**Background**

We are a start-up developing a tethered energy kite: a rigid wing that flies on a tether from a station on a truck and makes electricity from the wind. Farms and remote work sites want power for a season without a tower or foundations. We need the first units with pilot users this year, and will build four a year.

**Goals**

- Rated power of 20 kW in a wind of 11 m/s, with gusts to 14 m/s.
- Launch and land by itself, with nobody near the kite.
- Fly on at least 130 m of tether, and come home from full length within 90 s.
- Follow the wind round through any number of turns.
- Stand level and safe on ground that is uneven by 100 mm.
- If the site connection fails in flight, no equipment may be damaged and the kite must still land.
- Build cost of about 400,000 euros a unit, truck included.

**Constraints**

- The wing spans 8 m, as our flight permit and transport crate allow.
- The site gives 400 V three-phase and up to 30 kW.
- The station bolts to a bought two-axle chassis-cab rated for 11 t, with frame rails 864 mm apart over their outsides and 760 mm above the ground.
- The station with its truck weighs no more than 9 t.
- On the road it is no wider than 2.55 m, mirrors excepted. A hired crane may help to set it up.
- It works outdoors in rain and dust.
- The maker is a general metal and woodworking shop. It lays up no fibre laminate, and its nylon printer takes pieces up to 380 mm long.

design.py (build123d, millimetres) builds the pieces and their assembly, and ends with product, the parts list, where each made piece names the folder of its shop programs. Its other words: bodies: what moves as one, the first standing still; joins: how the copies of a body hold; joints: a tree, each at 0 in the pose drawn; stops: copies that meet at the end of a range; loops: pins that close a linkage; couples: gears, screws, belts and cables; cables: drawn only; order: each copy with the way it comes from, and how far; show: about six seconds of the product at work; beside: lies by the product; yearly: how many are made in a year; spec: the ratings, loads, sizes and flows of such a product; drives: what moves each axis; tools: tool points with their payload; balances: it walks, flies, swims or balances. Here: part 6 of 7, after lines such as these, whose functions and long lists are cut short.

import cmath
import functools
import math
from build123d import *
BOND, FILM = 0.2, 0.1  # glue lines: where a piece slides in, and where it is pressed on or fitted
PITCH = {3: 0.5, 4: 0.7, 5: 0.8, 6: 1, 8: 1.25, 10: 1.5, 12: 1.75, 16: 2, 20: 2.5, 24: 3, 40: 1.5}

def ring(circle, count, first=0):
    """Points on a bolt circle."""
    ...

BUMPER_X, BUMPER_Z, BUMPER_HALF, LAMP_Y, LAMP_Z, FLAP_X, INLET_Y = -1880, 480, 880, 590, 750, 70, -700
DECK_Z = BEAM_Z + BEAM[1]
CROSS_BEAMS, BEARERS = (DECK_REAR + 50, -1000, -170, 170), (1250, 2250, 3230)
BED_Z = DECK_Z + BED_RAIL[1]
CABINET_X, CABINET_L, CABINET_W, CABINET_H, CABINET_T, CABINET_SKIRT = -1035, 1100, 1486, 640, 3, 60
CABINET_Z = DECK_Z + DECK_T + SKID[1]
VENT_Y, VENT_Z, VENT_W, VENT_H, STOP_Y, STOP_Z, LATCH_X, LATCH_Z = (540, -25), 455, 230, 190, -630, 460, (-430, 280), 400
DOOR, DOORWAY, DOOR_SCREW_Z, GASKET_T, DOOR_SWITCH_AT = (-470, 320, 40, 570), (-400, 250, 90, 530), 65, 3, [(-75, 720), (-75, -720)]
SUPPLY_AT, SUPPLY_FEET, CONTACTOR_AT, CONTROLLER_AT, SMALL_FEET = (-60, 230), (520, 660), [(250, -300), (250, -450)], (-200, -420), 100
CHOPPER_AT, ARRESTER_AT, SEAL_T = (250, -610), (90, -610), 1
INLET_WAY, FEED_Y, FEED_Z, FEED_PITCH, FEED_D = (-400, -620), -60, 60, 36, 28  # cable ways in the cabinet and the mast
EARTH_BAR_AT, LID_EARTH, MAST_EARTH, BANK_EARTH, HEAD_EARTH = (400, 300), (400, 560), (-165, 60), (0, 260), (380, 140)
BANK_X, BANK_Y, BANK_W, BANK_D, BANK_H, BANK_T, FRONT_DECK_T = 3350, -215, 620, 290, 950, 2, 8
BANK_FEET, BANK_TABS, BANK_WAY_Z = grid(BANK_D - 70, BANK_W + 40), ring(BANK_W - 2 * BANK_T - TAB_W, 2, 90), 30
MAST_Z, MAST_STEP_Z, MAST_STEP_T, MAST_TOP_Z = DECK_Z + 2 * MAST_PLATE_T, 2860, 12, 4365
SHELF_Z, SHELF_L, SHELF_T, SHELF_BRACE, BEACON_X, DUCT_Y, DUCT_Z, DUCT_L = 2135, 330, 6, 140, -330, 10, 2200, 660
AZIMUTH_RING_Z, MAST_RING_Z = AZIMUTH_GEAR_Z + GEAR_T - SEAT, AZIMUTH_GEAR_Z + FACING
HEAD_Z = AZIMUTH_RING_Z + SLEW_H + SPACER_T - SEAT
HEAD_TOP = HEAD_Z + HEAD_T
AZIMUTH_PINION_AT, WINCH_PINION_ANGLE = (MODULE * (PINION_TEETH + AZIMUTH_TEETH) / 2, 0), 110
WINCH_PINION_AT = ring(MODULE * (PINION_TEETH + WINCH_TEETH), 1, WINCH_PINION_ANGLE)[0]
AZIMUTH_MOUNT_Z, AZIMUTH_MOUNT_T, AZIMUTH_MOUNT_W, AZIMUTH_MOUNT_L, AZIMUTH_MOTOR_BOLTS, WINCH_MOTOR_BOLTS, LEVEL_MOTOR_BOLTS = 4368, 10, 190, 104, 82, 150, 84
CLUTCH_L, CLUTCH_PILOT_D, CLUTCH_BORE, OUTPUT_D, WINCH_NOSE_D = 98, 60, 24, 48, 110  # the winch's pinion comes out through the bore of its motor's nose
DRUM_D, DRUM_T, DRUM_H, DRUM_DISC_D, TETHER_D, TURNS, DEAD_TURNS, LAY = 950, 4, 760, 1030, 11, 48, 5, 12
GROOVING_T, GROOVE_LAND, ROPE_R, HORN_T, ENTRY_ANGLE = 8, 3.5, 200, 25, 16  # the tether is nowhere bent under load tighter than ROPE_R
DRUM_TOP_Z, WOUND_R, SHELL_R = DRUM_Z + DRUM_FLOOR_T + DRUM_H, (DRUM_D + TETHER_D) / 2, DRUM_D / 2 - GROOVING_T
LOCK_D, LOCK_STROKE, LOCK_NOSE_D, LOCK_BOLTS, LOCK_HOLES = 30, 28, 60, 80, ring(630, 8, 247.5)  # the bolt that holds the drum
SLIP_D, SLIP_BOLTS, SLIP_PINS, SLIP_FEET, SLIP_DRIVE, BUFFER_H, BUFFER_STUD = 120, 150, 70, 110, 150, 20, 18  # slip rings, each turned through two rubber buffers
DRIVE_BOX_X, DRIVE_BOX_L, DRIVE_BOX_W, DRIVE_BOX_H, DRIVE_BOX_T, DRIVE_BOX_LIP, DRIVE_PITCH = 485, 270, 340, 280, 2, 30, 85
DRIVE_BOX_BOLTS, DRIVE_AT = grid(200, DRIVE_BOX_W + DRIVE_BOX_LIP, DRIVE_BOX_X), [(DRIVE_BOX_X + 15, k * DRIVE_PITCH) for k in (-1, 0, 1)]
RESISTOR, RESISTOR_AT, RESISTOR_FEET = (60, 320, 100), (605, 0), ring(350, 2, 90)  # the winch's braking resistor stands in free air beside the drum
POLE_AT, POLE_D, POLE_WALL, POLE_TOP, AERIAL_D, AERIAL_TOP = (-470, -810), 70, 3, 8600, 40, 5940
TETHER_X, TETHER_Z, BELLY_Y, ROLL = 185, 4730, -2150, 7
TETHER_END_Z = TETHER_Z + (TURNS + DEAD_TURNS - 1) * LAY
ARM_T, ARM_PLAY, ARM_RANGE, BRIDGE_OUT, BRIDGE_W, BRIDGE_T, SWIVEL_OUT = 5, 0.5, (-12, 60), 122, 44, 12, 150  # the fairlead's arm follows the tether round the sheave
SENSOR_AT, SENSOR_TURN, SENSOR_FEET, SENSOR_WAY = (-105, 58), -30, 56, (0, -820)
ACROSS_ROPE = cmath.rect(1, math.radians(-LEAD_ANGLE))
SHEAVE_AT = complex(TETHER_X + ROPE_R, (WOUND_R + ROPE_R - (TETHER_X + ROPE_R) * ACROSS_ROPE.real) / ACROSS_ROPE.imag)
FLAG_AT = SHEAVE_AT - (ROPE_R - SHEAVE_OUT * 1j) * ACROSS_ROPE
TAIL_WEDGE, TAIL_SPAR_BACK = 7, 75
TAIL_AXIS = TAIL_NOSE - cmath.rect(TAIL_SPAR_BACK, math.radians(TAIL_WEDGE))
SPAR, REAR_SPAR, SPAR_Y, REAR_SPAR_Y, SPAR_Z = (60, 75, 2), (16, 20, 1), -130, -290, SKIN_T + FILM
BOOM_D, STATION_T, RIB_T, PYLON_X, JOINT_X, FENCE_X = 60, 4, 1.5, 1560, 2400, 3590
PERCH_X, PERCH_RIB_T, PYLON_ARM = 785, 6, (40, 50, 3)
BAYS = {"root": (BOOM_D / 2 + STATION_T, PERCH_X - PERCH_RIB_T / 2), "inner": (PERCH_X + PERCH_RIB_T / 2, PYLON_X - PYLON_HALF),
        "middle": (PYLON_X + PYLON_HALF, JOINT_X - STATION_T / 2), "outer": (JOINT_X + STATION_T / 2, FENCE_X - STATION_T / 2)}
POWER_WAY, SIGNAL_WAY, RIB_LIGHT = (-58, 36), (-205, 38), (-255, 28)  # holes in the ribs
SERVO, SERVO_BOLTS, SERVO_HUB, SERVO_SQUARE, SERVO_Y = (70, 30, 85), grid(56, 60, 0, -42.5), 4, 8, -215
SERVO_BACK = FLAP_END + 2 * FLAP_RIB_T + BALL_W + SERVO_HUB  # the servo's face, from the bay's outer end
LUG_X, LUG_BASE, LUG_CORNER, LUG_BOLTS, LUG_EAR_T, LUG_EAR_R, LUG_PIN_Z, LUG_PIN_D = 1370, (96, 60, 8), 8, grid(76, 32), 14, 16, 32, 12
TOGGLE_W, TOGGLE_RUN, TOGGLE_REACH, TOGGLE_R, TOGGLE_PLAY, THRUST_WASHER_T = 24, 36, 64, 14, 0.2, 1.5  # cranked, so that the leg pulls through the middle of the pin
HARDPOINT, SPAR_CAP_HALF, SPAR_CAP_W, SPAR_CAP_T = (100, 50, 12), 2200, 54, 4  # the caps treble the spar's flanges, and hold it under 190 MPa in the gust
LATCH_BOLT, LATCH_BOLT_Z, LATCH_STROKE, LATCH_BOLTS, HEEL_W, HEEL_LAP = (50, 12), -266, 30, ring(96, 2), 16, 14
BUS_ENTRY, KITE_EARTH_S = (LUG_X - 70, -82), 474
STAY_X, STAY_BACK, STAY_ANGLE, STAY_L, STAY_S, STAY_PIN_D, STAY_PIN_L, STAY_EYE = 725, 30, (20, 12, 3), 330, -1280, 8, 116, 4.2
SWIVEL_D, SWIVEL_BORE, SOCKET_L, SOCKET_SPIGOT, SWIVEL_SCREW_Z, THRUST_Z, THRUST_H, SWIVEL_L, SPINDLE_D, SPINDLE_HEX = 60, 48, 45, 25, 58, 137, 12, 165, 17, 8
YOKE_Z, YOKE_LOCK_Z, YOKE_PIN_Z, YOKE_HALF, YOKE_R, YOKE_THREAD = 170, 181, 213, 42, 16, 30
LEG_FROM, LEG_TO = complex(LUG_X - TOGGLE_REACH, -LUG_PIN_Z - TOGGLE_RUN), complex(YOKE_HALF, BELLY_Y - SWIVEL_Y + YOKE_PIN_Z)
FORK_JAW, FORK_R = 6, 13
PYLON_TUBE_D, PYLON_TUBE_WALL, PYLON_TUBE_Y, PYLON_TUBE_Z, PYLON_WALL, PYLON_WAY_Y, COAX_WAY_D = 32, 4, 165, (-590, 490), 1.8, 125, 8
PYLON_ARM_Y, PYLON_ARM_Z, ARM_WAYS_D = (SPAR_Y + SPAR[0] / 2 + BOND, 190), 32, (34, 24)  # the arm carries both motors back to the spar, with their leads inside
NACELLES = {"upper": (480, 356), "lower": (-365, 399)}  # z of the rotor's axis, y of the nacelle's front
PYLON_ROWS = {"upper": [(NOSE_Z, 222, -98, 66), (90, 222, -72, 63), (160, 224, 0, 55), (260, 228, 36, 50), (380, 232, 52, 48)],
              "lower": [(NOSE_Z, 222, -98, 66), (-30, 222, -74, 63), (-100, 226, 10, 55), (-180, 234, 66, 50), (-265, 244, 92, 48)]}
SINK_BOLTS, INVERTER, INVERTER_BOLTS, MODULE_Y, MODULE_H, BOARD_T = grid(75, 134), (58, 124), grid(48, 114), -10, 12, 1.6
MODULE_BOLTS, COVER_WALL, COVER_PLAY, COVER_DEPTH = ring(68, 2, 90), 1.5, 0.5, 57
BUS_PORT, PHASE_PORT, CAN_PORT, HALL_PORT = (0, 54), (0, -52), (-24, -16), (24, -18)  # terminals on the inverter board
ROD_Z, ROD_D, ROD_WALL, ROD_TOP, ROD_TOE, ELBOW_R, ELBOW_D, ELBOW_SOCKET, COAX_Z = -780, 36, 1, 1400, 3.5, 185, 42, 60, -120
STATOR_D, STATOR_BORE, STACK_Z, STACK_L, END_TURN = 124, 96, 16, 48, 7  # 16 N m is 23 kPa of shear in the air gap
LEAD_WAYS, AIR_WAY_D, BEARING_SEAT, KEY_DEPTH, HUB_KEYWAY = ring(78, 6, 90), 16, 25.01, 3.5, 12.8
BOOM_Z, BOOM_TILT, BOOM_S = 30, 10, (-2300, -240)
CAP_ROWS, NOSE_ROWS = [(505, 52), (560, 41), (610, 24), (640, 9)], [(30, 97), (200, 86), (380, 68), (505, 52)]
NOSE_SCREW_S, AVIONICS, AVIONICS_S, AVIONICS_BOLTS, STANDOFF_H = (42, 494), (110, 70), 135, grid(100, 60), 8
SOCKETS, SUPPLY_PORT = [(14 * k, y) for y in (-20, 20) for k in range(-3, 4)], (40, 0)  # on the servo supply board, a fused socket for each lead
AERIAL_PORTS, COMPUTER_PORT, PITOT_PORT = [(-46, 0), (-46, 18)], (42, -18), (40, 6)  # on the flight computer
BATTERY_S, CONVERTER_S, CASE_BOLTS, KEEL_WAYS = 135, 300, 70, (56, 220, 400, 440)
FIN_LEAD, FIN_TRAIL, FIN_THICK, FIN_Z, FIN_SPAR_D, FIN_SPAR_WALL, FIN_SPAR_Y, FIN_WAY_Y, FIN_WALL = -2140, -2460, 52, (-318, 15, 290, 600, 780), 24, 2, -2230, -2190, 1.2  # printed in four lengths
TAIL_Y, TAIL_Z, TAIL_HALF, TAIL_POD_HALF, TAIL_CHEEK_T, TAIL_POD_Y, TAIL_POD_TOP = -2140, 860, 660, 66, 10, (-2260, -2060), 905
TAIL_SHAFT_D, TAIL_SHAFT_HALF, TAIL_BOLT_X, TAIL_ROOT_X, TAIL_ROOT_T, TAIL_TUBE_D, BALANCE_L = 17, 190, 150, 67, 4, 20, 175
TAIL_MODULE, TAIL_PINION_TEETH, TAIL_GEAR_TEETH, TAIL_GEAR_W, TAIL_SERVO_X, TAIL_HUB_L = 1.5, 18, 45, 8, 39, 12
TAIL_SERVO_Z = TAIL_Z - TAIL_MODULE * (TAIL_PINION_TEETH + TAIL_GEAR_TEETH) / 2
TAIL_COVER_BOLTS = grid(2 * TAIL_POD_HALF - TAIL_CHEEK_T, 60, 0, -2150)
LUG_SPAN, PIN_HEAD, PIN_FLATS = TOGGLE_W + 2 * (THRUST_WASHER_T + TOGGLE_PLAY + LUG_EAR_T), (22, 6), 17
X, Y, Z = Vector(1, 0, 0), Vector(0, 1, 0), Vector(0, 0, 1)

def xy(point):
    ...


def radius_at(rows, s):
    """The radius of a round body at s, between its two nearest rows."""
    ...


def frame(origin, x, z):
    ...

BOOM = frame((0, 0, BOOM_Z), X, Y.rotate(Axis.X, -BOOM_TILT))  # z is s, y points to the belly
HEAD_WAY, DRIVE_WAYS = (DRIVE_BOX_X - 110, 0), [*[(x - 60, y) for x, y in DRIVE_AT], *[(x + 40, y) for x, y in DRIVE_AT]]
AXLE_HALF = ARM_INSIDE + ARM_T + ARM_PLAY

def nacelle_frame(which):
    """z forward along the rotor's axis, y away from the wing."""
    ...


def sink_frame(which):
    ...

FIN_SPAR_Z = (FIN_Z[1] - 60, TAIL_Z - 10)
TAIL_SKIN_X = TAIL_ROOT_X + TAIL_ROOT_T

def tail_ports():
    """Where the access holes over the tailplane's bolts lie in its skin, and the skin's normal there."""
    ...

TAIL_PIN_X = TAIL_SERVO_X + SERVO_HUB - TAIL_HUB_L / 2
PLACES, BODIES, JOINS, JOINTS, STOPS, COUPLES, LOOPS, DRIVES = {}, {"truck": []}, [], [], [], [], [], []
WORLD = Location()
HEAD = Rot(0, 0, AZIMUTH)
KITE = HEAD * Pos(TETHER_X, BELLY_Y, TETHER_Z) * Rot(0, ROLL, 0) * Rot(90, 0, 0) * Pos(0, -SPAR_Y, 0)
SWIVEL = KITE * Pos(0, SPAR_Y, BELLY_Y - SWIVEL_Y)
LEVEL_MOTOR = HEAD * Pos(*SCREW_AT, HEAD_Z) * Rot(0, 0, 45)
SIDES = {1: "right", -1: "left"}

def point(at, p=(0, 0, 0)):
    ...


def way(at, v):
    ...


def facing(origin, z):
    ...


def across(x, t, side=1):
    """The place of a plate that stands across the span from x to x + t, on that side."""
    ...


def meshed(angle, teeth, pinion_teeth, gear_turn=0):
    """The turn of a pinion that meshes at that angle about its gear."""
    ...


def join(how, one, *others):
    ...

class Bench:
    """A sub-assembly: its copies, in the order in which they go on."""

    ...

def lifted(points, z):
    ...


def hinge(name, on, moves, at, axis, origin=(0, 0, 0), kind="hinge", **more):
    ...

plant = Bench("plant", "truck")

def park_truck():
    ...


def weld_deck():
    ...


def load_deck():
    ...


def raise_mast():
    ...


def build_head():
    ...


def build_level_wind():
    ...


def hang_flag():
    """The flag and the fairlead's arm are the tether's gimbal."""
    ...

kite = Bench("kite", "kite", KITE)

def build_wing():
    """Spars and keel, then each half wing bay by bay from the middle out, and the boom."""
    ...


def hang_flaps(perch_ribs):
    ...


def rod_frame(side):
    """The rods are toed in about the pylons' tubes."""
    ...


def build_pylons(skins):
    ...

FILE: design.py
def build_fuselage(keels, boom):
    """The pod is bonded at its front and slides on the neck's lap, so that wing and boom flex without loading it."""
    ahead = Vector(way(BOOM, Z))
    bulkhead = kite.put("Nose bulkhead", BOOM, ahead, 520, glue=keels)
    for piece, s in (("Backup battery", BATTERY_S), ("Bus converter", CONVERTER_S)):
        kite.put(piece, BOOM * Pos(0, 0, s), Z, 150)
    for side, board in zip(SIDES, ("Flight computer", "Servo supply board")):
        face = BOOM * frame((side * (BOOM_D / 2 + STATION_T), 0, AVIONICS_S), Z, side * X)
        kite.screws("Button screw M4x12", [(s + ds - AVIONICS_S, 0) for s in (BATTERY_S, CONVERTER_S) for ds in (-CASE_BOLTS / 2, CASE_BOLTS / 2)], Z, face)
        kite.step([kite.lay("Standoff 8", face * Pos(*p)) for p in AVIONICS_BOLTS], side * X, 20)
        kite.put(board, face * Pos(0, 0, STANDOFF_H), side * X, 60)
        kite.screws("Cap screw M3x6", lifted(AVIONICS_BOLTS, STANDOFF_H + BOARD_T), Z, face)
    kite.put("Earth lug", BOOM * frame((-BOOM_D / 2, 0, KITE_EARTH_S), -Z, X), X, 20)
    kite.bolts("Cap screw M6x16", [(0, 0, STATION_T)], STATION_T + 1, BOOM * facing((-BOOM_D / 2, 0, KITE_EARTH_S), -X))
    cap = kite.put("Nose cap", BOOM, ahead, 60, glue=keels)
    kite.put("Pitot probe", BOOM * Pos(0, 0, CAP_ROWS[-1][0]), ahead, 50, glue=cap)
    kite.put("Pod top", BOOM, Z, 200, glue=bulkhead)
    kite.put("Pod belly", BOOM, -Z, 200, glue=bulkhead)
    neck = kite.put("Neck", BOOM, -ahead, 2000, glue=boom)
    former = kite.put("Boom former", BOOM, -ahead, 1100, glue=boom)
    kite.put("Stay pin", BOOM * frame((0, 0, STAY_S), Z, X), X, 130, glue=former)
    for side in SIDES:
        half = BOOM * frame((0, 0, 0), Z, side * X)
        kite.put("Boom half", half, side * X, 120, glue=[neck, former])
        kite.put("Nose half", half, side * X, 150)
        kite.screws("Tapping screw 2.9x9.5", [(s, 0, radius_at(NOSE_ROWS, s) + 0.65) for s in NOSE_SCREW_S], Z, half)


def build_tail(boom):
    """With the shaft turned up, the gear's pin faces the pod's opening. The servo comes out once the pin is driven out and the shaft drawn from its bearings."""
    root = kite.put("Fin root", WORLD, Vector(way(BOOM, -Z)), 250, glue=boom)
    post = kite.put("Fin spar", Pos(0, FIN_SPAR_Y, FIN_SPAR_Z[0]), Z, 700, glue=root)
    blade = kite.put("Fin blade", WORLD, -Z, 400, glue=[post, root])
    kite.put("Fin foot", WORLD, -Z, 100, glue=[post, blade])
    top = kite.put("Fin top", WORLD, Z, 260, glue=[post, root])
    head = Bench("tail head", "kite", KITE)
    pod = head.put("Tail pod")
    at, shaft_at = frame((TAIL_SERVO_X, TAIL_Y, TAIL_SERVO_Z), Y, X), frame((0, TAIL_Y, TAIL_Z), Y, X)
    drive, turned = Bench("tail servo", "kite", KITE), at * Rot(0, 0, meshed(-90, TAIL_GEAR_TEETH, TAIL_PINION_TEETH))
    servo = drive.step([drive.lay("Servo", at), drive.lay("Servo output", turned, "tail servo")])
    pinion = drive.put("Tail pinion", turned * Pos(0, 0, SERVO_HUB), X, 20, "tail servo")
    drive.screws("Button screw M5x16", [(0, 0, SERVO_HUB + TAIL_GEAR_W)], Z, at, "tail servo")
    head.take(drive, Z, 130)
    head.screws("Cap screw M4x16", [(x, -SERVO[1] / 2 - 6, z) for x, z in SERVO_BOLTS], -Y, at, travel=40)
    wheel = head.put("Tail gear", shaft_at * Pos(0, 0, TAIL_SERVO_X + SERVO_HUB), Z, 100, "tailplane")
    shaft = head.put("Tail shaft", shaft_at, X, 300, "tailplane")
    head.put("Gear pin", shaft_at * facing((-14, 0, TAIL_PIN_X), X), body="tailplane", path=[-Y * 30, Z * 70], press=[wheel, shaft])
    for side in SIDES:
        outer, _ = head.unit([("Tail bearing outer", "kite"), ("Tail bearing inner", "tailplane")], facing((side * TAIL_POD_HALF, TAIL_Y, TAIL_Z), -side * X), side * X, 150)
        join("glue", outer, pod)
    head.put("Tail cover", WORLD, Z, 60)
    head.screws("Tapping screw 2.9x9.5", lifted(TAIL_COVER_BOLTS, TAIL_POD_TOP + 2))
    kite.take(head, Z, 120)
    join("glue", pod, post, top)
    kite.put("Tail cone", WORLD, -Y, 260, glue=pod)
    for side, hand in SIDES.items():
        half = Pos(0, TAIL_Y, TAIL_Z) * Rot(0, 90 - 90 * side, 0) * Rot(-TAIL_WEDGE, 0, 0) * Pos(0, *xy(-TAIL_AXIS))
        plane, out = Bench(f"{hand} tailplane", "tailplane", KITE), side * X
        tube = plane.put("Tail tube", frame((side * TAIL_POD_HALF, TAIL_Y, TAIL_Z), side * Y, out))
        ribs = [plane.put("Tail rib", half * across(x, RIB_T), out, TAIL_HALF, glue=tube) for x in (TAIL_SKIN_X, (TAIL_SKIN_X + TAIL_HALF) / 2, TAIL_HALF - RIB_T)]
        plane.put("Tail root", half * across(TAIL_ROOT_X, TAIL_ROOT_T), -out, 30, glue=[tube, ribs[0]])
        skin = plane.put("Tail skin", skin_at := half * Pos(TAIL_SKIN_X, 0, 0), out, TAIL_HALF, glue=ribs)
        kite.take(plane, out, 160)
        kite.screws("Cap screw M5x16", [(side * TAIL_BOLT_X, TAIL_Y, TAIL_Z + TAIL_TUBE_D / 2)], body="tailplane", travel=40)
        for port, normal in tail_ports():
            kite.put("Hole plug", skin_at * facing(port, normal), Vector(way(skin_at, normal)), 20, "tailplane", snap=skin)
    hinge("tailplane", "kite", "tailplane", KITE * shaft_at, -Z, range=[-10, 80])
    hinge("tail servo", "kite", "tail servo", KITE * at, -Z)
    COUPLES.append({"follows": "tail servo", "drive": "tailplane", "ratio": -TAIL_GEAR_TEETH / TAIL_PINION_TEETH, "between": [pinion, wheel]})
    DRIVES.append({"joint": "tailplane", "by": servo, "rated": 19, "peak": 38, "speed": 60})


def rig_bridle():
    """The winch draws the kite on to its perch with 1.2 kN, until the heels lie on the panels and the prongs in the cradles."""
    swivel = Bench("swivel", "tether end", SWIVEL)
    housing = swivel.put("Swivel housing")
    swivel.put("Swivel bush", Pos(0, 0, SWIVEL_L), Z, 30, press=housing)
    swivel.step([swivel.lay("Thrust bearing housing washer", Pos(0, 0, THRUST_Z + THRUST_H / 2)), swivel.lay("Thrust bearing shaft washer", Pos(0, 0, THRUST_Z), "bridle")], -Z, 120)
    spindle_ = swivel.put("Swivel spindle", WORLD, -Z, 170, "bridle")
    yoke = swivel.put("Yoke", frame((0, 0, 0), X, -Y), Z, 50, "bridle")
    swivel.screws("Set screw M5x8", [(16, 0, YOKE_LOCK_Z)], X, body="bridle", travel=70)
    swivel.put("Swivel seal", Pos(0, 0, YOKE_PIN_Z + YOKE_R), Z, 30, "bridle", press=yoke)
    case, rotor = swivel.unit([("Swivel slip ring", "tether end"), ("Swivel slip ring rotor", "bridle")], WORLD, -Z, 120)
    join("glue", case, housing)
    join("glue", rotor, spindle_)
    swivel.put("Tether socket", WORLD, -Z, 50)
    for x, y in ring(2, 4):
        swivel.screws("Button screw M8x16", [(x * SWIVEL_D / 2, y * SWIVEL_D / 2, SWIVEL_SCREW_Z)], Vector(x, y))
    for side in SIDES:
        lug = frame((side * LUG_X, SPAR_Y, 0), side * X, -Z)
        kite.put("Bridle lug", lug, -Z, 40)
        kite.screws("Cap screw M8x30", lifted(LUG_BOLTS, LUG_BASE[2]), Z, lug)
        kite.put("Bridle toggle", lug * frame((0, 0, LUG_PIN_Z), X, -Y), -Z, 60, "bridle")
        for end in (X, -X):
            kite.put("Thrust washer", lug * facing(end * TOGGLE_W / 2 + Z * LUG_PIN_Z, end), Y, 60, "bridle")
        kite.put("Bridle pin", lug * facing((LUG_SPAN / 2, 0, LUG_PIN_Z), X), side * X, 70)
        kite.screws("Lock nut M10", [(-LUG_SPAN / 2, 0, LUG_PIN_Z)], -X, lug, travel=20)
    kite.grommet("Wing grommet", (*BUS_ENTRY, 0), -Z)
    kite.take(swivel, -Z, 200)
    for side in SIDES:
        ends = [Vector(side * p.real, SPAR_Y, p.imag) for p in (LEG_FROM, LEG_TO)]
        run = (ends[1] - ends[0]).normalized()
        kite.put("Bridle leg", frame(ends[0], run, Y), side * run.cross(Y), 120, "bridle")
        jaws = Y * (TOGGLE_W / 2 + BOND + FORK_JAW)
        kite.screws("Cap screw M10x50", [end + jaws for end in ends], Y, body="bridle")
        kite.screws("Lock nut M10", [end - jaws for end in ends], -Y, body="bridle", travel=20)
    paid_out = math.pi * WOUND_R / 180
    hinge("tether", "fairlead", "tether end", SWIVEL, Z, kind="slide", range=[0, round(paid_out * 360 * TURNS)], comes_out=True)
    COUPLES.append({"follows": "tether", "drive": "winch", "ratio": round(paid_out, 4), "cable": True})
    # In flight a loop twists the tether by one turn, which this swivel takes out
    hinge("swivel", "tether end", "bridle", SWIVEL, Z, (0, 0, THRUST_Z), after={"winch": 720}, holds_by="load")
    hinge("bridle pivot", "bridle", "kite", KITE, X, (LUG_X, SPAR_Y, -LUG_PIN_Z), range=[-50, 50], after={"winch": 720}, holds_by="load")


park_truck()
weld_deck()
STAND = load_deck()
raise_mast()
build_head()
build_level_wind()
hang_flag()
SKINS, KEELS, BOOM_TUBE, PERCH_RIBS = build_wing()
hang_flaps(PERCH_RIBS)
build_fuselage(KEELS, BOOM_TUBE)
build_tail(BOOM_TUBE)
build_pylons(SKINS)
rig_bridle()
plant.take(kite, Vector(way(KITE, Z)), 2500)

# ---- Electrics
# Rails:  400 V AC 63 A    site lead > inlet > bus supply; through the mast slip ring to the three servo drives (18 A each, 45 A peak)
#         1100 V DC 36 A, 50 A for 10 s   bus supply > a contactor in each pole > mast, drum and swivel slip rings > tether > right bridle leg > bus converter's outlets, fused at 16 A > four inverters (8 A each, 12 A peak)
#         24 V DC 20 A     bus supply > ground controller > contactor coils, fans, beacon, sensors, aerial, drum and perch locks, and the drives' logic and brakes
#         24 V DC 25 A     bus converter and backup battery > servo supply board > nine servos (1 A each, 3 A peak), flight computer and the inverters' logic, each by a fused socket of its own
# Azimuth, winch and level wind motor, each with brake and encoder: its own servo drive, by one hybrid lead from the drive box
# Braking resistor with its thermal switch: the winch drive's own chopper, by one lead; it takes what the motor generates while the kite draws the tether out
# Rotor motors with Hall sensors and thermistor: the inverter board in the nacelle, by two leads through the end shield; 24 V and CAN by a screened lead from the servo supply board
# Flap and tail servos with position sensors: servo supply board, 24 V and CAN in one lead each. The kite's CAN is a passive star of 500 kbit/s, terminated on that board
# Pitot probe and rod aerials: flight computer. Wind sensor, satellite aerial, load pin, angle sensor, locks, door switches and beacon: ground controller, which sends the kite its position corrections
# Brake chopper, dump resistor and surge arrester lie on the tether's side of the contactors and live on the bus, so the rotors' 20 kW has somewhere to go whatever opens.
# Each inverter measures its link and blocks its bridge at 1300 V. Cabinet fans: ground controller
# Stop button: two channels to the ground controller. With the kite locked on its perch, it opens both contactors and takes torque off the drives, whose brakes then close;
# in flight it first makes the kite hover and winches it home, and opens them once the perch locks are in. An open door does the same
# The ground controller holds the chopper's discharge input off with 24 V, and drops it once the contactors are open: the bus then empties into the dump resistor
# Earth: the site lead's earth core > bus supply > earth bar > cabinet, lid, arrester and mast; in the leads to the load bank and the drives > a lug on the bank's floor and on the head plate;
# by the slip rings' earth ways > a lug on the drum, the tether's screen, the swivel and a lug on the keel. The chassis has its own lead to ground
# The airborne bus floats and is watched by the supply's insulation monitor. The boards' varnish and the ties that hold the cables are left off

CABLES = []


def cable(d, finish, *runs):
    """Straight runs with rounded corners; a run is a body, a frame and points in it, which may have a bend radius of their own."""
    stops = [(body, (at * Pos(*p[:3])).position, p[3] if len(p) > 3 else 3.1 * d) for body, at, *points in runs for p in points]
    ways = [(b[1] - a[1]).normalized() for a, b in zip(stops, stops[1:])]
    through = [(*stops[0][:2], ways[0])]
    for (body, at, radius), before, after in zip(stops[1:], ways, ways[1:]):
        back = radius * math.tan(math.radians(before.get_angle(after) / 2))
        through += [(body, at - before * back, before), (body, at + after * back, after)] if back > 0.5 else [(body, at, after)]
    through.append((*stops[-1][:2], ways[-1]))
    CABLES.append({"d": d, "finish": finish, "through": [[body, point(WORLD, at), way(WORLD, along)] for body, at, along in through]})


POWER, SIGNAL, BUS, EARTH = "black rubber", "grey rubber", "#e8641e rubber", "#8fbf2a rubber"


def wire_truck():
    case, floor = Pos(CABINET_X, 0, CABINET_Z), CABINET_T
    inlet, (sx, sy), (cx, cy), (hx, hy), wall = (BUMPER_X + 50, INLET_Y, BUMPER_Z - 45), SUPPLY_AT, CONTROLLER_AT, CHOPPER_AT, CABINET_L / 2
    cable(22, BUS, ("truck", Pos(inlet), (0, 80, 0), (0, 240, 0), (-170, 340, -20), (-190, 60, 11 - inlet[2], 200), (-190, -900, 11 - inlet[2])))
    cable(14, BUS, ("truck", WORLD, (BUMPER_X, -140, BUMPER_Z + 170), (BUMPER_X - 60, -200, BUMPER_Z + 170), (BUMPER_X - 100, -1150, 7)))  # earth lead
    cable(22, POWER, ("truck", Pos(inlet), (65, 0, 0), (200, 0, 0)), ("truck", case, (*INLET_WAY, inlet[2] - CABINET_Z), (*INLET_WAY, 200), (INLET_WAY[0], 0, 200), (sx - 240, 0, 200)))
    for k, (x, y) in enumerate(CONTACTOR_AT):
        cable(9, BUS, ("truck", case, (sx + 140 - 40 * k, sy - 350, 70), (sx + 140 - 40 * k, y, 70), (x - 35, y, 70)))
        cable(5, SIGNAL, ("truck", case, (cx + 38, cy + 20 * k, 30), (cx + 150, cy + 20 * k, 30), (x - 90, y, 30), (x - 35, y, 30)))
        lane = FEED_Y - FEED_PITCH / 2 + 9.2 * (0.5 - k)
        cable(9, BUS, ("truck", case, (x + 35, y, FEED_Z), (x + 110 + 30 * k, y, FEED_Z), (x + 110 + 30 * k, lane, FEED_Z)),
              ("truck", WORLD, (-20 - 20 * k, lane, CABINET_Z + FEED_Z), (-20 - 20 * k, -20, MAST_STEP_Z - 300), (-20 - 20 * k, -20, MAST_RING_Z - 200)))
        cable(9, BUS, ("truck", case, (x + 20, y, floor + 110), (x + 20, y, 270 - 30 * k), (hx + 20, hy - 40 + 60 * k, 270 - 30 * k), (hx + 20, hy - 40 + 60 * k, floor + 180)))
        cable(9, BUS, ("truck", case, (hx - 38, hy - 20 + 40 * k, 60), (ARRESTER_AT[0] + 38, hy - 20 + 40 * k, 60)))
    cable(5, SIGNAL, ("truck", case, (cx + 38, cy - 100, 110), (cx + 150, cy - 100, 110), (hx - 90, hy + 55, 110), (hx - 38, hy + 55, 110)))  # discharge lead
    for (x, y), z, dy in zip(DOOR_SWITCH_AT, (460, 200), (20, -120)):
        cable(5, SIGNAL, ("truck", case, (x, y, floor + 120), (x, y, z), (cx + 20, cy + dy, z), (cx + 20, cy + dy, floor + 130)))
    feed = FEED_Y + FEED_PITCH / 2
    cable(16, POWER, ("truck", case, (sx + 240, feed, FEED_Z)), ("truck", WORLD, (20, feed, CABINET_Z + FEED_Z), (20, 20, MAST_STEP_Z - 300), (20, 20, MAST_RING_Z - 200)))
    cable(10, SIGNAL, ("truck", case, (cx, cy + 130, 80), (cx, sy - 350, 80)))
    cable(6, SIGNAL, ("truck", case, (-wall + 50, STOP_Y, STOP_Z), (-wall + 110, STOP_Y, STOP_Z), (cx, cy - 100, STOP_Z - 100), (cx, cy - 100, floor + 130)))
    for k, y in enumerate(VENT_Y):
        cable(5, SIGNAL, ("truck", case, (-wall + 70, y - VENT_W / 2 + 5, VENT_Z), (-wall + 110 + 20 * k, y - VENT_W / 2 + 5, VENT_Z), (-wall + 110 + 20 * k, cy + 100 - 40 * k, 330), (cx, cy + 100 - 40 * k, 330), (cx, cy + 100 - 40 * k, floor + 130)))
    cable(5, SIGNAL, ("truck", case, (cx + 38, cy + 100, 110), (cx + 150, cy + 100, 150), (wall - 120, FEED_Y + 8, 150), (wall - 60, FEED_Y + 8, FEED_Z + 26), (wall + 60, FEED_Y + 8, FEED_Z + 26)),
          ("truck", WORLD, (-135, -115, CABINET_Z + 200), (-135, -115, SHELF_Z + 40), (-230, 0, SHELF_Z + 40), (BEACON_X + 55, 0, SHELF_Z + 40)))
    bank = BED_Z + 2 * FRONT_DECK_T + BANK_WAY_Z
    cable(12, BUS, ("truck", case, (hx + 38, hy, FEED_Z - 25), (wall - 80, hy, FEED_Z - 25), (wall - 80, FEED_Y, FEED_Z - 25), (wall + 90, FEED_Y, FEED_Z - 25)),
          ("truck", WORLD, (-380, -520, DECK_Z + 20), (BEARERS[0] - 200, -520, DECK_Z + 7), (BANK_X - 52, -520, DECK_Z + 7), (BANK_X - 52, -520, bank), (BANK_X - 52, BANK_Y, bank), (BANK_X + BANK_D / 2 - 100, BANK_Y, bank)))
    (ex, ey), lugs, crimp = EARTH_BAR_AT, PLACES["Earth lug"], [(45, 0, 2.9), (22, 0, 2.9)]
    cable(5, EARTH, ("truck", case, (ex - 25, ey, floor + 24), (ex - 25, ey, 90), (sx + 240, ey, 90)))
    cable(5, EARTH, ("truck", case, (ex, ey, floor + 24), (ex, ey, 200), (ex + 80, ey + 300, 260, 50), (ex, ey + 120, CABINET_H - 90)), ("truck", lugs[0], *crimp))
    cable(5, EARTH, ("truck", case, (ex + 25, ey, floor + 24), (ex + 25, ey, FEED_Z + 24), (ex + 25, FEED_Y - 10, FEED_Z + 24), (wall + 130, FEED_Y - 10, FEED_Z + 24)),
          ("truck", WORLD, (-300, MAST_EARTH[1], CABINET_Z + FEED_Z + 50), (-260, MAST_EARTH[1], MAST_Z + 2.9)), ("truck", lugs[2], crimp[1]))
    cable(5, EARTH, ("truck", case, (ex + 12, ey, floor + 24), (ex + 12, ey, 330), (*ARRESTER_AT, 330), (*ARRESTER_AT, floor + 100)))
    cable(5, EARTH, ("truck", lugs[1], crimp[1], (60, 0, 2.9), (60, 0, 60), (60, -80, 60)))


def wire_head():
    drives, box, (x, _), rotor = HEAD_Z - 200, HEAD_Z - DRIVE_BOX_H, DRIVE_AT[0], HEAD_Z - BUFFER_H
    cable(8, POWER, ("head", HEAD, (-14, 0, rotor), (-14, 0, HEAD_TOP + 5, 24), (HEAD_WAY[0] + 9, 0, HEAD_TOP + 5, 24), (HEAD_WAY[0] + 9, 0, HEAD_Z - 70, 24), (x - 88, 0, HEAD_Z - 70)))
    cable(7, BUS, ("head", HEAD, (0, 17, rotor), (0, 17, HEAD_TOP + 10)))
    cable(5, SIGNAL, ("head", HEAD, (0, -10, rotor), (0, -10, AERIAL_TOP)))
    for side in SIDES:
        cable(8, POWER, ("head", HEAD, (x, side * 35, HEAD_Z - 70), (x, side * (DRIVE_PITCH - 35), HEAD_Z - 70)))
    down = (HEAD_WAY[0] - 5, 8.5)
    cable(7, POWER, ("head", HEAD, (RESISTOR_AT[0] - RESISTOR[0] / 2, down[1], HEAD_TOP + 10), (*down, HEAD_TOP + 10), (*down, HEAD_Z - 110), (down[0], DRIVE_PITCH, HEAD_Z - 110), (x - 88, DRIVE_PITCH, HEAD_Z - 110)))  # braking resistor
    plugs = [(LEVEL_MOTOR, 100, 360, -Y), (HEAD * Pos(*AZIMUTH_PINION_AT, AZIMUTH_MOUNT_Z - CLUTCH_L), 96, 300, -Y), (HEAD * Pos(*WINCH_PINION_AT, HEAD_Z), 170, 520, X)]
    loops = [(150, -560, box - 90), (330, -190, box - 220), (200, 284, box - 130)]
    for at, (motor, body, length, out), loop in zip(DRIVE_WAYS, plugs, loops):
        plug = Vector(0, -body / 2 - 24, -0.65 * length) if out == -Y else Vector(18, -body / 2 - 12, -0.65 * length)
        cable(11, POWER, ("head", HEAD, (*at, drives), (*at, box - 150, 60), (*loop, 60)), ("head", motor, tuple(plug + out * 90), tuple(plug)))
    cable(6, SIGNAL, ("head", HEAD, (*DRIVE_WAYS[3], drives), (*DRIVE_WAYS[3], box - 70), (100, -420, box - 30), (-350, -480, box + 70), (*POLE_AT, box + 130), (*POLE_AT, POLE_TOP)))
    cable(6, SIGNAL, ("head", HEAD, (*DRIVE_WAYS[4], drives), (*DRIVE_WAYS[4], box - 40), (380, -330, box - 40), (*LOCK_HOLES[0], box - 40), (*LOCK_HOLES[0], HEAD_Z - 150)))
    cable(5, EARTH, ("head", PLACES["Earth lug"][3], (22, 0, 2.9), (55, 0, 2.9), (55, 0, 50)), ("head", HEAD, (x - 88, DRIVE_PITCH, HEAD_Z - 50)))
    cable(4, "#d890c0 rubber", ("head", HEAD, (POLE_AT[0] + 32, POLE_AT[1] + 55, POLE_TOP + 57), (-32, -55, AERIAL_TOP + 30)))  # guy cord
    for k, side in enumerate((1, 0, -1)):
        x, y = DRIVE_WAYS[5][0] + 3.5 * side, DRIVE_WAYS[5][1] + 3 - 6 * abs(side)
        start = ("head", HEAD, (x, y, drives), (x, y, box - 60 - 6 * k), (x + 40, -300, box - 60 - 6 * k))
        if side:
            cable(5, SIGNAL, start, ("head", KITE, *[(side * x, y, z) for x, y, z in ((200, -600, -1400), (200, -600, -1150), (200, -450, -580), (PERCH_X, -450, -580), (PERCH_X, -415, -400), (PERCH_X, -415, LATCH_BOLT_Z - 22))]))
        else:
            cable(5, SIGNAL, start, ("head", HEAD, (*SENSOR_WAY, box + 20), (*SENSOR_WAY, HEAD_TOP + 150), (-260, -900, TETHER_Z + 330, 60)), ("carriage", HEAD, (20, -960, TETHER_Z + 130, 60)),
                  ("fairlead", sensor := PLACES["Angle sensor"][0], (-70, 0, 30), (-5, 0, 45), (-5, 0, 20)))
    cable(5, SIGNAL, ("fairlead", sensor, (8, 0, 20), (8, 0, 70)), ("flag", PLACES["Load pin"][0], (0, 0, AXLE_HALF + 70), (0, 0, AXLE_HALF + 24)))
    cable(5, EARTH, ("drum", PLACES["Earth lug"][4], (22, 0, 2.9), (60, 0, 2.9), (60, 0, 110)), ("drum", HEAD, (0, -39, HEAD_TOP + 240), (0, -39, HEAD_TOP + 180)))
    cable(TETHER_D, POWER, ("drum", HEAD, (39, 0, HEAD_TOP + 180), (39, 0, HEAD_TOP + 300, 110), (80, ROPE_R, TETHER_END_Z - 250, 110), (80, ROPE_R, TETHER_END_Z, 110), (WOUND_R, ROPE_R, TETHER_END_Z, ROPE_R), (WOUND_R, -10, TETHER_END_Z)))
    leaves, run = WOUND_R * ACROSS_ROPE, -1j * ACROSS_ROPE
    corner = leaves + run * (TETHER_X - leaves.real) / run.real
    cable(TETHER_D, "dark grey rubber", ("drum", HEAD, (*xy(leaves), TETHER_Z)), ("carriage", HEAD, (*xy(FLAG_AT), TETHER_Z)), ("flag", HEAD, (*xy(corner), TETHER_Z, ROPE_R)),
          ("fairlead", HEAD, (TETHER_X, SHEAVE_AT.imag - BRIDGE_OUT, TETHER_Z)), ("tether end", SWIVEL, (0, 0, 0), (0, 0, 76)))


def wire_kite():
    boom, board = KITE * BOOM, BOOM_D / 2 + STATION_T + STANDOFF_H + BOARD_T
    (py, pz), (sy, sz), sockets = POWER_WAY, SIGNAL_WAY, iter(SOCKETS)
    port = lambda side, ds, y: [(side * board, -side * y, AVIONICS_S + ds), (side * (board + 20), -side * y, AVIONICS_S + ds)]

    def next_socket():
        """From a socket of the servo supply board up over the keel plate."""
        ds, y = next(sockets)
        return [*port(-1, ds, y), (-board - 17, -52, AVIONICS_S + ds - 7 * (y > 0))]

    def to_converter(x, lane):
        """From between the keel plates, under the battery, to a terminal on the converter's belly face."""
        return ("kite", boom, (x, 58 + lane, -40), (x, 58 + lane, CONVERTER_S - 45 + 2 * lane), (x, 20, CONVERTER_S - 45 + 2 * lane))

    cable(7, BUS, ("bridle", SWIVEL, (0, 0, 145), (0, 0, YOKE_PIN_Z + 70)), ("bridle", KITE, (LEG_FROM.real - 190, SPAR_Y + 16, LEG_FROM.imag - 120)),
          ("kite", KITE, (*BUS_ENTRY, -90), (*BUS_ENTRY, pz), (BUS_ENTRY[0] - 80, py - 12, pz), (0, py - 12, pz)), to_converter(0, 8))
    for side, aerial in zip(SIDES, AERIAL_PORTS):
        pylon = KITE * Pos(side * PYLON_X, 0, 0)
        for which, up, lane in (("upper", 1, -4), ("lower", -1, 4)):
            sink, axis, end = pylon * sink_frame(which), pylon * nacelle_frame(which), PYLON_ROWS[which][-1][0]
            top, below, level = -MODULE_H - BOARD_T - 3, -COVER_DEPTH - 30, NACELLES[which][0] - 22 * (up > 0)
            through = lambda at, z: [(at[0], -at[1], top), (at[0], -at[1], z)]
            z = PYLON_ARM_Z + 6 * up
            cable(7, BUS, ("kite", sink, *through(BUS_PORT, below)),
                  ("kite", pylon, (-26, PYLON_TUBE_Y + 10, level), (-24, PYLON_WAY_Y + 10, level), (0, PYLON_WAY_Y, level - up * 34), (0, PYLON_WAY_Y, z), (0, py, z)),
                  ("kite", KITE, (side * 60, py, z), (side * (9 + 2 * up), py + 2 + 6 * up, z)), to_converter(side * (9 + 2 * up), lane))
            lead = Vector(*LEAD_WAYS[3 if which == "upper" else 1])
            beside = (sink.inverse() * axis * Pos(lead)).position
            cable(7, POWER, ("kite", sink, *through(PHASE_PORT, beside.Z)), ("kite", axis, (lead.X, lead.Y, -12), (lead.X * 1.27, lead.Y * 1.27, STACK_Z - END_TURN)))
            cable(3, SIGNAL, ("kite", sink, *through(HALL_PORT, beside.Z), (beside.X + 5, 60, beside.Z)), ("kite", axis, (lead.X * 0.86, lead.Y * 0.86, -12), (lead.X * 1.3, lead.Y * 1.3, STACK_Z - END_TURN)))
            z = PYLON_ARM_Z + 13.5 * up
            cable(3.5, SIGNAL, ("kite", sink, *through(CAN_PORT, below + 12)),
                  ("kite", pylon, (-26, PYLON_TUBE_Y + 10, level - up * 10), (-22, PYLON_WAY_Y + 4, level - up * 10), (0, PYLON_WAY_Y - 6, level - up * 44), (0, PYLON_WAY_Y - 6, end - up * 40),
                   (7, PYLON_WAY_Y - 6, z + up * 50), (7, PYLON_WAY_Y - 6, z), (7, py, z)),
                  ("kite", KITE, (side * (PYLON_X - 120), py, z), (side * 120, py - 8, z), (side * (20 + 2 * up), py - 8, z)),
                  ("kite", boom, (side * (20 + 2 * up), -62, -30), (side * 2 * (2 + up), -66, 60), *next_socket()[::-1]))
        over = ("kite", boom, (side * 14, -70, 50), (side * 14, -70, -30))
        cable(3, SIGNAL, ("kite", boom, *port(1, *aerial), (board + 19, -58, AVIONICS_S - 55)), over, ("kite", KITE, (side * 14, py + 11, PYLON_ARM_Z)),
              ("kite", pylon, (-8, py + 11, PYLON_ARM_Z), (-8, PYLON_WAY_Y, PYLON_ARM_Z), (-8, PYLON_WAY_Y, -70), (0, PYLON_WAY_Y + 10, COAX_Z), (0, PYLON_TUBE_Y, COAX_Z)),
              ("kite", KITE * rod_frame(side), (0, PYLON_TUBE_Y, ROD_Z, ELBOW_R), (0, ROD_TOP - 25, ROD_Z)))
        for k, (_, x1) in enumerate(BAYS.values()):
            x, y, lane = side * (x1 - SERVO_BACK - 50), sy + 8 - 7 * k, side * (3 + 4.6 * k)
            cable(4.5, SIGNAL, ("kite", boom, *next_socket(), (lane, -58, 55), (lane, -58, -165)), ("kite", KITE, (lane, y, sz + 42), (lane, y, sz + 10), (x, y, sz + 10), (x, y, SERVO[1])))
        anchor = PLACES["Stay anchor"][side < 0]
        cable(4, "white rubber", ("kite", anchor, (0, STAY_ANGLE[2], 7), (0, -12, 7)), ("kite", boom, (side * (STAY_PIN_L / 2 - 6), 0, STAY_S + 14), (side * (STAY_PIN_L / 2 - 6), 0, STAY_S - 4)))
    cable(4.5, SIGNAL, ("kite", boom, *next_socket(), (0, -50, 70), (0, -50, -170), (0, -12, -215), (0, -12, FIN_WAY_Y / math.cos(math.radians(BOOM_TILT)) + 2)),
          ("kite", KITE, (0, FIN_WAY_Y + 4, FIN_Z[3] - 130), (0, FIN_WAY_Y - 1, TAIL_SERVO_Z), (0, TAIL_Y - SERVO[0] / 2, TAIL_SERVO_Z)))
    cable(6, POWER, ("kite", boom, (0, 0, BATTERY_S + 60), (0, 0, CONVERTER_S - 60)))
    cable(5, POWER, ("kite", boom, (-8, 0, CONVERTER_S - 60), (-8, 0, KEEL_WAYS[1] - 4), (-board - 20, 0, KEEL_WAYS[1] - 4), *port(-1, *SUPPLY_PORT)[::-1]))
    cable(4, SIGNAL, ("kite", boom, *port(-1, *next(sockets)), (-board - 18, 50, AVIONICS_S + 20), (board + 18, 50, AVIONICS_S + 20), *port(1, *COMPUTER_PORT)[::-1]))
    cable(4, "clear", ("kite", boom, (0, 0, CAP_ROWS[-1][0] - 25), (0, 0, KEEL_WAYS[3]), (board + 2, 0, KEEL_WAYS[3]), *port(1, *PITOT_PORT)[::-1]))  # pitot hose
    cable(5, EARTH, ("kite", PLACES["Earth lug"][5], (22, 0, 2.9), (60, 0, 2.9)), ("kite", boom, (-15, 0, CONVERTER_S + 85), (-15, 0, CONVERTER_S + 60)))


wire_truck()
wire_head()
wire_kite()

# ---- The product

def copies(piece, shape):
    return [place * shape for place in PLACES[piece]]


def male(d, start, end):
    return {"male": True, "d": d, "pitch": PITCH[d], "from": list(start), "to": list(end)}


def tapped(d, depth, starts, along=Z):
    return [{"male": False, "d": d, "pitch": PITCH[d], "from": list(Vector(s)), "to": list(Vector(s) + along * depth)} for s in starts]


def made(folder, material, finish, **more):
    return {"folder": folder, "material": material, "finish": finish, **more}


def bought(what, finish, material, grams, **more):
    return {"bought": what, "finish": finish, "material": material, "grams": grams, **more}


TRUCK = "two-axle chassis-cab truck of 11 t, with 19.5 inch wheels"
SLEWING_RING = "bolted crossed roller bearing 210 x 380 x 40, sealed, static 281 kN"
FLAG_BEARING = "bolted crossed roller bearing 90 x 210 x 25, sealed, static 76 kN"
SLIP_CLUTCH = "housed friction torque limiter 320 N m, keyed hub 24, keyed shaft 40, IP65"
PERCH_LOCK = "electric locking bolt 50 x 12, 24 V, stroke 30, 15 kN in shear, self-locking worm, end switches, IP65"
SHEAVE = "rope sheave 400 on the rope's centre, for 11 mm, on sealed roller bearings, bore 25, 30 kN"
HINGE_BEARING = "spherical plain bearing GE6 to ISO 12240-1, 6 x 14 x 6, PTFE lined, stainless"
STANDARD = {"Cap screw": "ISO4762", "Button screw": "ISO7380", "Countersunk screw": "ISO10642", "Set screw": "ISO4026", "Hex bolt": "ISO4017", "Lock nut": "ISO10511", "Jam nut": "ISO4032", "Tapping screw": "TAPPING"}
PIECES = {
    "Cross beam": made("cross_beam", "structural steel S355", "black paint"),
    "Sill": made("sill", "structural steel S355", "black paint"),
    "Bearer": made("bearer", "structural steel S355", "black paint"),
    "Riser": made("riser", "structural steel S355", "black paint"),
    "Front beam": made("front_beam", "structural steel S355", "black paint"),
    "Front arm": made("front_arm", "structural steel S355", "black paint"),
    "Side beam": made("side_beam", "structural steel S355", "black paint"),
    "Rear arm": made("rear_arm", "structural steel S355", "black paint"),
    "Arm pad": made("arm_pad", "structural steel S355", "black paint"),
    "Arm flange": made("arm_flange", "structural steel S355", "black paint"),
    "Leg sleeve": made("leg_sleeve", "structural steel S355", "black paint"),
    "Sleeve cap": made("sleeve_cap", "structural steel S355", "black paint"),
    "Jack strap": made("jack_strap", "structural steel S355", "black paint"),
    "Jack post": made("jack_post", "structural steel S355", "black paint"),
    "Knee brace": made("knee_brace", "structural steel S355", "black paint"),
    "Tie plate": made("tie_plate", "structural steel S355", "black paint"),
    "Bed rail": made("bed_rail", "structural steel S355", "black paint"),
    "Rack post": made("rack_post", "structural steel S355", "black paint"),
    "Rack brace": made("rack_brace", "structural steel S355", "black paint"),
    "Mast seat": made("mast_seat", "structural steel S355", "black paint"),
    "Skid": made("skid", "structural steel S355", "black paint"),
    "Tab": made("tab", "structural steel S355", "black paint"),
    "Foot": made("foot", "structural steel S355", "black paint"),
    "Leg": made("leg", "structural steel S355", "black paint"),
    "Leg cap": made("leg_cap", "structural steel S355", "black paint"),
    "Jack handle": made("jack_handle", "structural steel S355", "black paint"),
    "Foot gusset": made("foot_gusset", "structural steel S355", "black paint"),
    "Stand post": made("stand_post", "structural steel S355", "black paint"),
    "Mast base": made("mast_base", "structural steel S355", "black paint"),
    "Lower mast": made("lower_mast", "structural steel S355", "black paint"),
    "Mast gusset": made("mast_gusset", "structural steel S355", "black paint"),
    "Mast step": made("mast_step", "structural steel S355", "black paint"),
    "Upper mast": made("upper_mast", "structural steel S355", "black paint"),
    "Mast flange": made("mast_flange", "structural steel S355", "black paint"),
    "Head plate": made("head_plate", "structural steel S355", "black paint"),
    "Guide post": made("guide_post", "structural steel S355", "black paint"),
    "Guide cap": made("guide_cap", "structural steel S355", "black paint"),
    "Head stiffener": made("head_stiffener", "structural steel S355", "black paint"),
    "Wind pole": made("wind_pole", "structural steel S355", "black paint"),
    "Pole foot": made("pole_foot", "structural steel S355", "black paint"),
    "Perch wall": made("perch_wall", "structural steel S355", "black paint"),
    "Perch arm": made("perch_arm", "structural steel S355", "black paint"),
    "Perch strut": made("perch_strut", "structural steel S355", "black paint"),
    "Perch tube": made("perch_tube", "structural steel S355", "black paint"),
    "Inner cheek": made("inner_cheek", "structural steel S355", "black paint"),
    "Outer cheek": made("outer_cheek", "structural steel S355", "black paint"),
    "Panel rib": made("panel_rib", "structural steel S355", "black paint"),
    "Perch shelf": made("perch_shelf", "structural steel S355", "black paint"),
    "Carriage cheek": made("carriage_cheek", "structural steel S355", "black paint"),
    "Carriage back": made("carriage_back", "structural steel S355", "black paint"),
    "Carriage sole": made("carriage_sole", "structural steel S355", "black paint"),
    "Carriage web": made("carriage_web", "structural steel S355", "black paint"),
    "Carriage rib": made("carriage_rib", "structural steel S355", "black paint"),
    "Carriage front": made("carriage_front", "structural steel S355", "black paint"),
    "Flag base": made("flag_base", "structural steel S355", "black paint"),
    "Flag cheek": made("flag_cheek", "structural steel S355", "black paint"),
    "Fairlead arm": made("fairlead_arm", "structural steel S355", "black paint"),
    "Fairlead bridge": made("fairlead_bridge", "structural steel S355", "black paint"),
    "Drum floor": made("drum_floor", "structural steel S355", "black paint"),
    "Drum top": made("drum_top", "structural steel S355", "black paint"),
    "Rope horn": made("rope_horn", "structural steel S355", "black paint"),
    "Slew spacer": made("slew_spacer", "structural steel S355", "black paint"),
    "Pedestal": made("pedestal", "structural steel S355", "black paint"),
    "Headboard": made("headboard", "mild steel S235", "black paint"),
    "Front deck": made("front_deck", "mild steel S235", "black paint"),
    "Deck plate": made("deck_plate", "mild steel S235", "black paint"),
    "Beacon shelf": made("beacon_shelf", "mild steel S235", "black paint"),
    "Shelf brace": made("shelf_brace", "mild steel S235", "black paint"),
    "Cabinet body": made("cabinet_body", "mild steel S235", "black paint"),
    "Cabinet side": made("cabinet_side", "mild steel S235", "black paint"),
    "Cabinet door": made("cabinet_door", "mild steel S235", "black paint"),
    "Cabinet lid": made("cabinet_lid", "mild steel S235", "black paint"),
    "Door gasket": made("door_gasket", "rubber EPDM", "black rubber"),
    "Drum shell": made("drum_shell", "mild steel S235", "black paint"),
    "Step": made("step", "mild steel S235", "grey paint"),
    "Step rung": made("step_rung", "mild steel S235", "grey paint"),
    "Drive box": made("drive_box", "mild steel S235", "grey paint"),
    "Drive box end": made("drive_box_end", "mild steel S235", "grey paint"),
    "Azimuth mount": made("azimuth_mount", "mild steel S235", "black paint"),
    "Box body": made("box_body", "aluminium 5052-H32", "#a9adc9 paint"),
    "Box end": made("box_end", "aluminium 5052-H32", "#a9adc9 paint"),
    "Box tab": made("box_tab", "aluminium 5052-H32", "#a9adc9 paint"),
    "Box lid": made("box_lid", "aluminium 5052-H32", "white paint"),

    "Bank floor": made("bank_floor", "mild steel S235", "#d5d9e6 paint"),
    "Bank case": made("bank_case", "mild steel S235", "#d5d9e6 paint"),
    "Bank front": made("bank_front", "mild steel S235", "#d5d9e6 paint"),
    "Bank roof": made("bank_roof", "mild steel S235", "#d5d9e6 paint"),
    "Stand plate": made("stand_plate", "structural steel S355", "#f7b733 paint"),
    "Mast band": made("mast_band", "structural steel S355", "black paint"),
    "Mast duct": made("mast_duct", "structural steel S355", "#e6e87a paint"),
    "Perch panel": made("perch_panel", "mild steel S235", "#e2ebb4 paint"),
    "Perch cradle": made("perch_cradle", "mild steel S235", "black paint"),
    "Azimuth gear": made("azimuth_gear", "steel C45", "blackened steel"),
    "Winch gear": made("winch_gear", "steel C45", "blackened steel"),
    "Pinion": made("pinion", "alloy steel 42CrMo4", "blackened steel"),
    "End plate": made("end_plate", "alloy steel 42CrMo4", "blackened steel"),
    "Tail pinion": made("tail_pinion", "alloy steel 42CrMo4", "blackened steel"),
    "Aerial post": made("aerial_post", "aluminium 6061-T6", "white paint"),
    "Fairlead": made("fairlead", "aluminium 6061-T6", "dark grey anodised aluminium"),
    "Keeper": made("keeper", "stainless steel 304", "stainless steel"),
    "Centre spar": made("centre_spar", "aluminium 7075-T6", "aluminium"),
    "Outer spar right": made("outer_spar_right", "aluminium 7075-T6", "aluminium"),
    "Outer spar left": made("outer_spar_left", "aluminium 7075-T6", "aluminium"),
    "Hardpoint": made("hardpoint", "aluminium 7075-T6", "aluminium", threads=tapped(8, HARDPOINT[2], LUG_BOLTS)),
    "Boom": made("boom", "aluminium 7075-T6", "aluminium"),
    "Tail shaft": made("tail_shaft", "aluminium 7075-T6", "aluminium"),
    "Tail gear": made("tail_gear", "aluminium 7075-T6", "aluminium"),
    "Keel": made("keel", "aluminium 7075-T6", "aluminium"),
    "Perch rib": made("perch_rib", "aluminium 7075-T6", "black paint"),
    "Spar cap": made("spar_cap", "aluminium 7075-T6", "aluminium"),
    "Top spar cap": made("top_spar_cap", "aluminium 7075-T6", "aluminium"),
    "Outer flap tube": made("outer_flap_tube", "aluminium 7075-T6", "aluminium"),
    "Bridle lug": made("bridle_lug", "aluminium 7075-T6", "silver anodised aluminium"),
    "Bridle toggle": made("bridle_toggle", "aluminium 7075-T6", "silver anodised aluminium"),
    "Yoke": made("yoke", "aluminium 7075-T6", "silver anodised aluminium", threads=tapped(16, YOKE_THREAD, [(0, YOKE_Z, 0)], Y) + tapped(5, 8, [(16, YOKE_LOCK_Z, 0)], -X)),
    "Swivel housing": made("swivel_housing", "aluminium 7075-T6", "silver anodised aluminium"),
    "Tether socket": made("tether_socket", "aluminium 7075-T6", "silver anodised aluminium"),
    "Rotor hub": made("rotor_hub", "aluminium 7075-T6", "silver anodised aluminium"),
    "Clamp plate": made("clamp_plate", "aluminium 7075-T6", "silver anodised aluminium"),
    "Servo arm": made("servo_arm", "aluminium 7075-T6", "silver anodised aluminium"),
    "Rear spar": made("rear_spar", "aluminium 6061-T6", "aluminium"),
    "Wing rib": made("wing_rib", "aluminium 6061-T6", "aluminium"),
    "Flap rib": made("flap_rib", "aluminium 6061-T6", "aluminium"),
    "Boom plug": made("boom_plug", "aluminium 6061-T6", "aluminium"),
    "Fin spar": made("fin_spar", "aluminium 6061-T6", "aluminium"),
    "Tail tube": made("tail_tube", "aluminium 6061-T6", "aluminium"),
    "Pylon tube": made("pylon_tube", "aluminium 6061-T6", "aluminium"),
    "Pylon arm": made("pylon_arm", "aluminium 6061-T6", "aluminium"),
    "Motor housing": made("motor_housing", "aluminium 6061-T6", "silver anodised aluminium"),
    "End shield": made("end_shield", "aluminium 6061-T6", "silver anodised aluminium"),
    "Mount ring": made("mount_ring", "aluminium 6061-T6", "black anodised aluminium"),
    "Stay pin": made("stay_pin", "aluminium 7075-T6", "silver anodised aluminium"),
    "Stay anchor": made("stay_anchor", "aluminium 6061-T6", "white paint"),
    "Pylon root": made("pylon_root", "aluminium 6061-T6", "black paint"),
    "Fence": made("fence", "aluminium 6061-T6", "black paint"),
    "Flap horn": made("flap_horn", "aluminium 6061-T6", "black paint"),
    "Flap lug": made("flap_lug", "aluminium 6061-T6", "black paint"),
    "Hatch": made("hatch", "aluminium 6061-T6", "black paint"),
    "Tail rib": made("tail_rib", "aluminium 6061-T6", "black paint"),
    "Heat sink": made("heat_sink", "aluminium 6061-T6", "black anodised aluminium"),
    "Copper motor housing": made("motor_housing", "aluminium 6061-T6", "#b5532a anodised aluminium"),
    "Spar joiner": made("spar_joiner", "aluminium 7075-T6", "aluminium"),
    "Inner core": made("inner_core", "foam", "white plastic"),
    "Middle core": made("middle_core", "foam", "white plastic"),
    "Outer core": made("outer_core", "foam", "white plastic"),
    "Root skin right": made("root_skin_right", "aluminium 5052-H32", "black paint"),
    "Root skin left": made("root_skin_left", "aluminium 5052-H32", "black paint"),
    "Inner skin right": made("inner_skin_right", "aluminium 5052-H32", "black paint"),
    "Inner skin left": made("inner_skin_left", "aluminium 5052-H32", "black paint"),
    "Inner flap": made("inner_flap", "aluminium 5052-H32", "black paint"),
    "Middle skin right": made("middle_skin_right", "aluminium 5052-H32", "black paint"),
    "Middle skin left": made("middle_skin_left", "aluminium 5052-H32", "black paint"),
    "Middle flap": made("middle_flap", "aluminium 5052-H32", "black paint"),
    "Outer skin right": made("outer_skin_right", "aluminium 5052-H32", "#d8e838 paint"),
    "Outer flap right": made("outer_flap", "aluminium 5052-H32", "#d8e838 paint"),
    "Tip root right": made("tip_root_right", "PA12", "#d8e838 paint"),
    "Tip end right": made("tip_end_right", "PA12", "#d8e838 paint"),
    "Outer skin left": made("outer_skin_left", "aluminium 5052-H32", "#ff7a30 paint"),
    "Outer flap left": made("outer_flap", "aluminium 5052-H32", "#ff7a30 paint"),
    "Tip root left": made("tip_root_left", "PA12", "#ff7a30 paint"),
    "Tip end left": made("tip_end_left", "PA12", "#ff7a30 paint"),
    "Tail skin": made("tail_skin", "aluminium 5052-H32", "black paint"),
    "Tail root": made("tail_root", "stainless steel 304", "black paint"),
    "Hinge pin": made("hinge_pin", "stainless steel 304", "stainless steel"),
    "Bridle pin": made("bridle_pin", "alloy steel 42CrMo4", "zinc steel", threads=[male(10, (0, 0, -LUG_SPAN - 14), (0, 0, -LUG_SPAN - 2.5))]),
    "Swivel spindle": made("swivel_spindle", "alloy steel 42CrMo4", "zinc steel", threads=[male(16, (0, 0, YOKE_Z + 26), (0, 0, YOKE_Z + 4))]),
    "Motor shaft": made("motor_shaft", "alloy steel 42CrMo4", "blackened steel"),
    "Keel filler": made("keel_filler", "PA12", "black paint"),
    "Pylon filler": made("pylon_filler", "PA12", "black paint"),
    "Inverter cover": made("inverter_cover", "PA12", "white plastic"),
    "Upper pylon": made("upper_pylon", "PA12", "black paint"),
    "Lower pylon": made("lower_pylon", "PA12", "black paint"),
    "Upper nacelle": made("upper_nacelle", "PA12", "black paint"),
    "Lower nacelle": made("lower_nacelle", "PA12", "black paint"),
    "Nacelle cone": made("nacelle_cone", "PA12", "black paint"),
    "Rod elbow": made("rod_elbow", "PA12", "black paint"),
    "Right-hand blade": made("right_hand_blade", "maple", "black paint"),
    "Left-hand blade": made("left_hand_blade", "maple", "black paint"),
    "Spinner": made("spinner", "PA12", "black paint"),
    "Fin foot": made("fin_foot", "PA12", "black paint"),
    "Fin top": made("fin_top", "PA12", "black paint"),
    "Tail pod": made("tail_pod", "PA12", "black paint"),
    "Tail cone": made("tail_cone", "PA12", "black paint"),
    "Perch heel": made("perch_heel", "PA12", "black paint"),
    "Fin blade": made("fin_blade", "PA12", "#d8e838 paint"),
    "Fin root": made("fin_root", "PA12", "#d8e838 paint"),
    "Tail cover": made("tail_cover", "PA12", "#f4f4c0 paint"),
    "Nose cap": made("nose_cap", "PA12", "white paint"),
    "Pod top": made("pod_top", "PA12", "white paint"),
    "Pod belly": made("pod_belly", "PA12", "white paint"),
    "Neck": made("neck", "PA12", "white paint"),
    "Nose bulkhead": made("nose_bulkhead", "PA12", "white plastic"),
    "Boom former": made("boom_former", "PA12", "white plastic"),
    "Nose half": made("nose_half", "PC", "white plastic"),
    "Boom half": made("boom_half", "PC", "white plastic"),
    "Probe rod": made("probe_rod", "PC", "white plastic"),
    "Inverter board": made("inverter_board", "FR4", "green"),
    "Flight computer": made("flight_computer", "FR4", "green"),
    "Servo supply board": made("servo_supply_board", "FR4", "green"),
    "Truck frame": bought(TRUCK, "black paint", "steel", 3000000, threads=tapped(6, 20, [(BUMPER_X + 50, INLET_Y + dy, BUMPER_Z) for dy in (-SMALL_FEET, SMALL_FEET)])),
    "Truck cab": bought(TRUCK, "white paint", "steel", 620000),
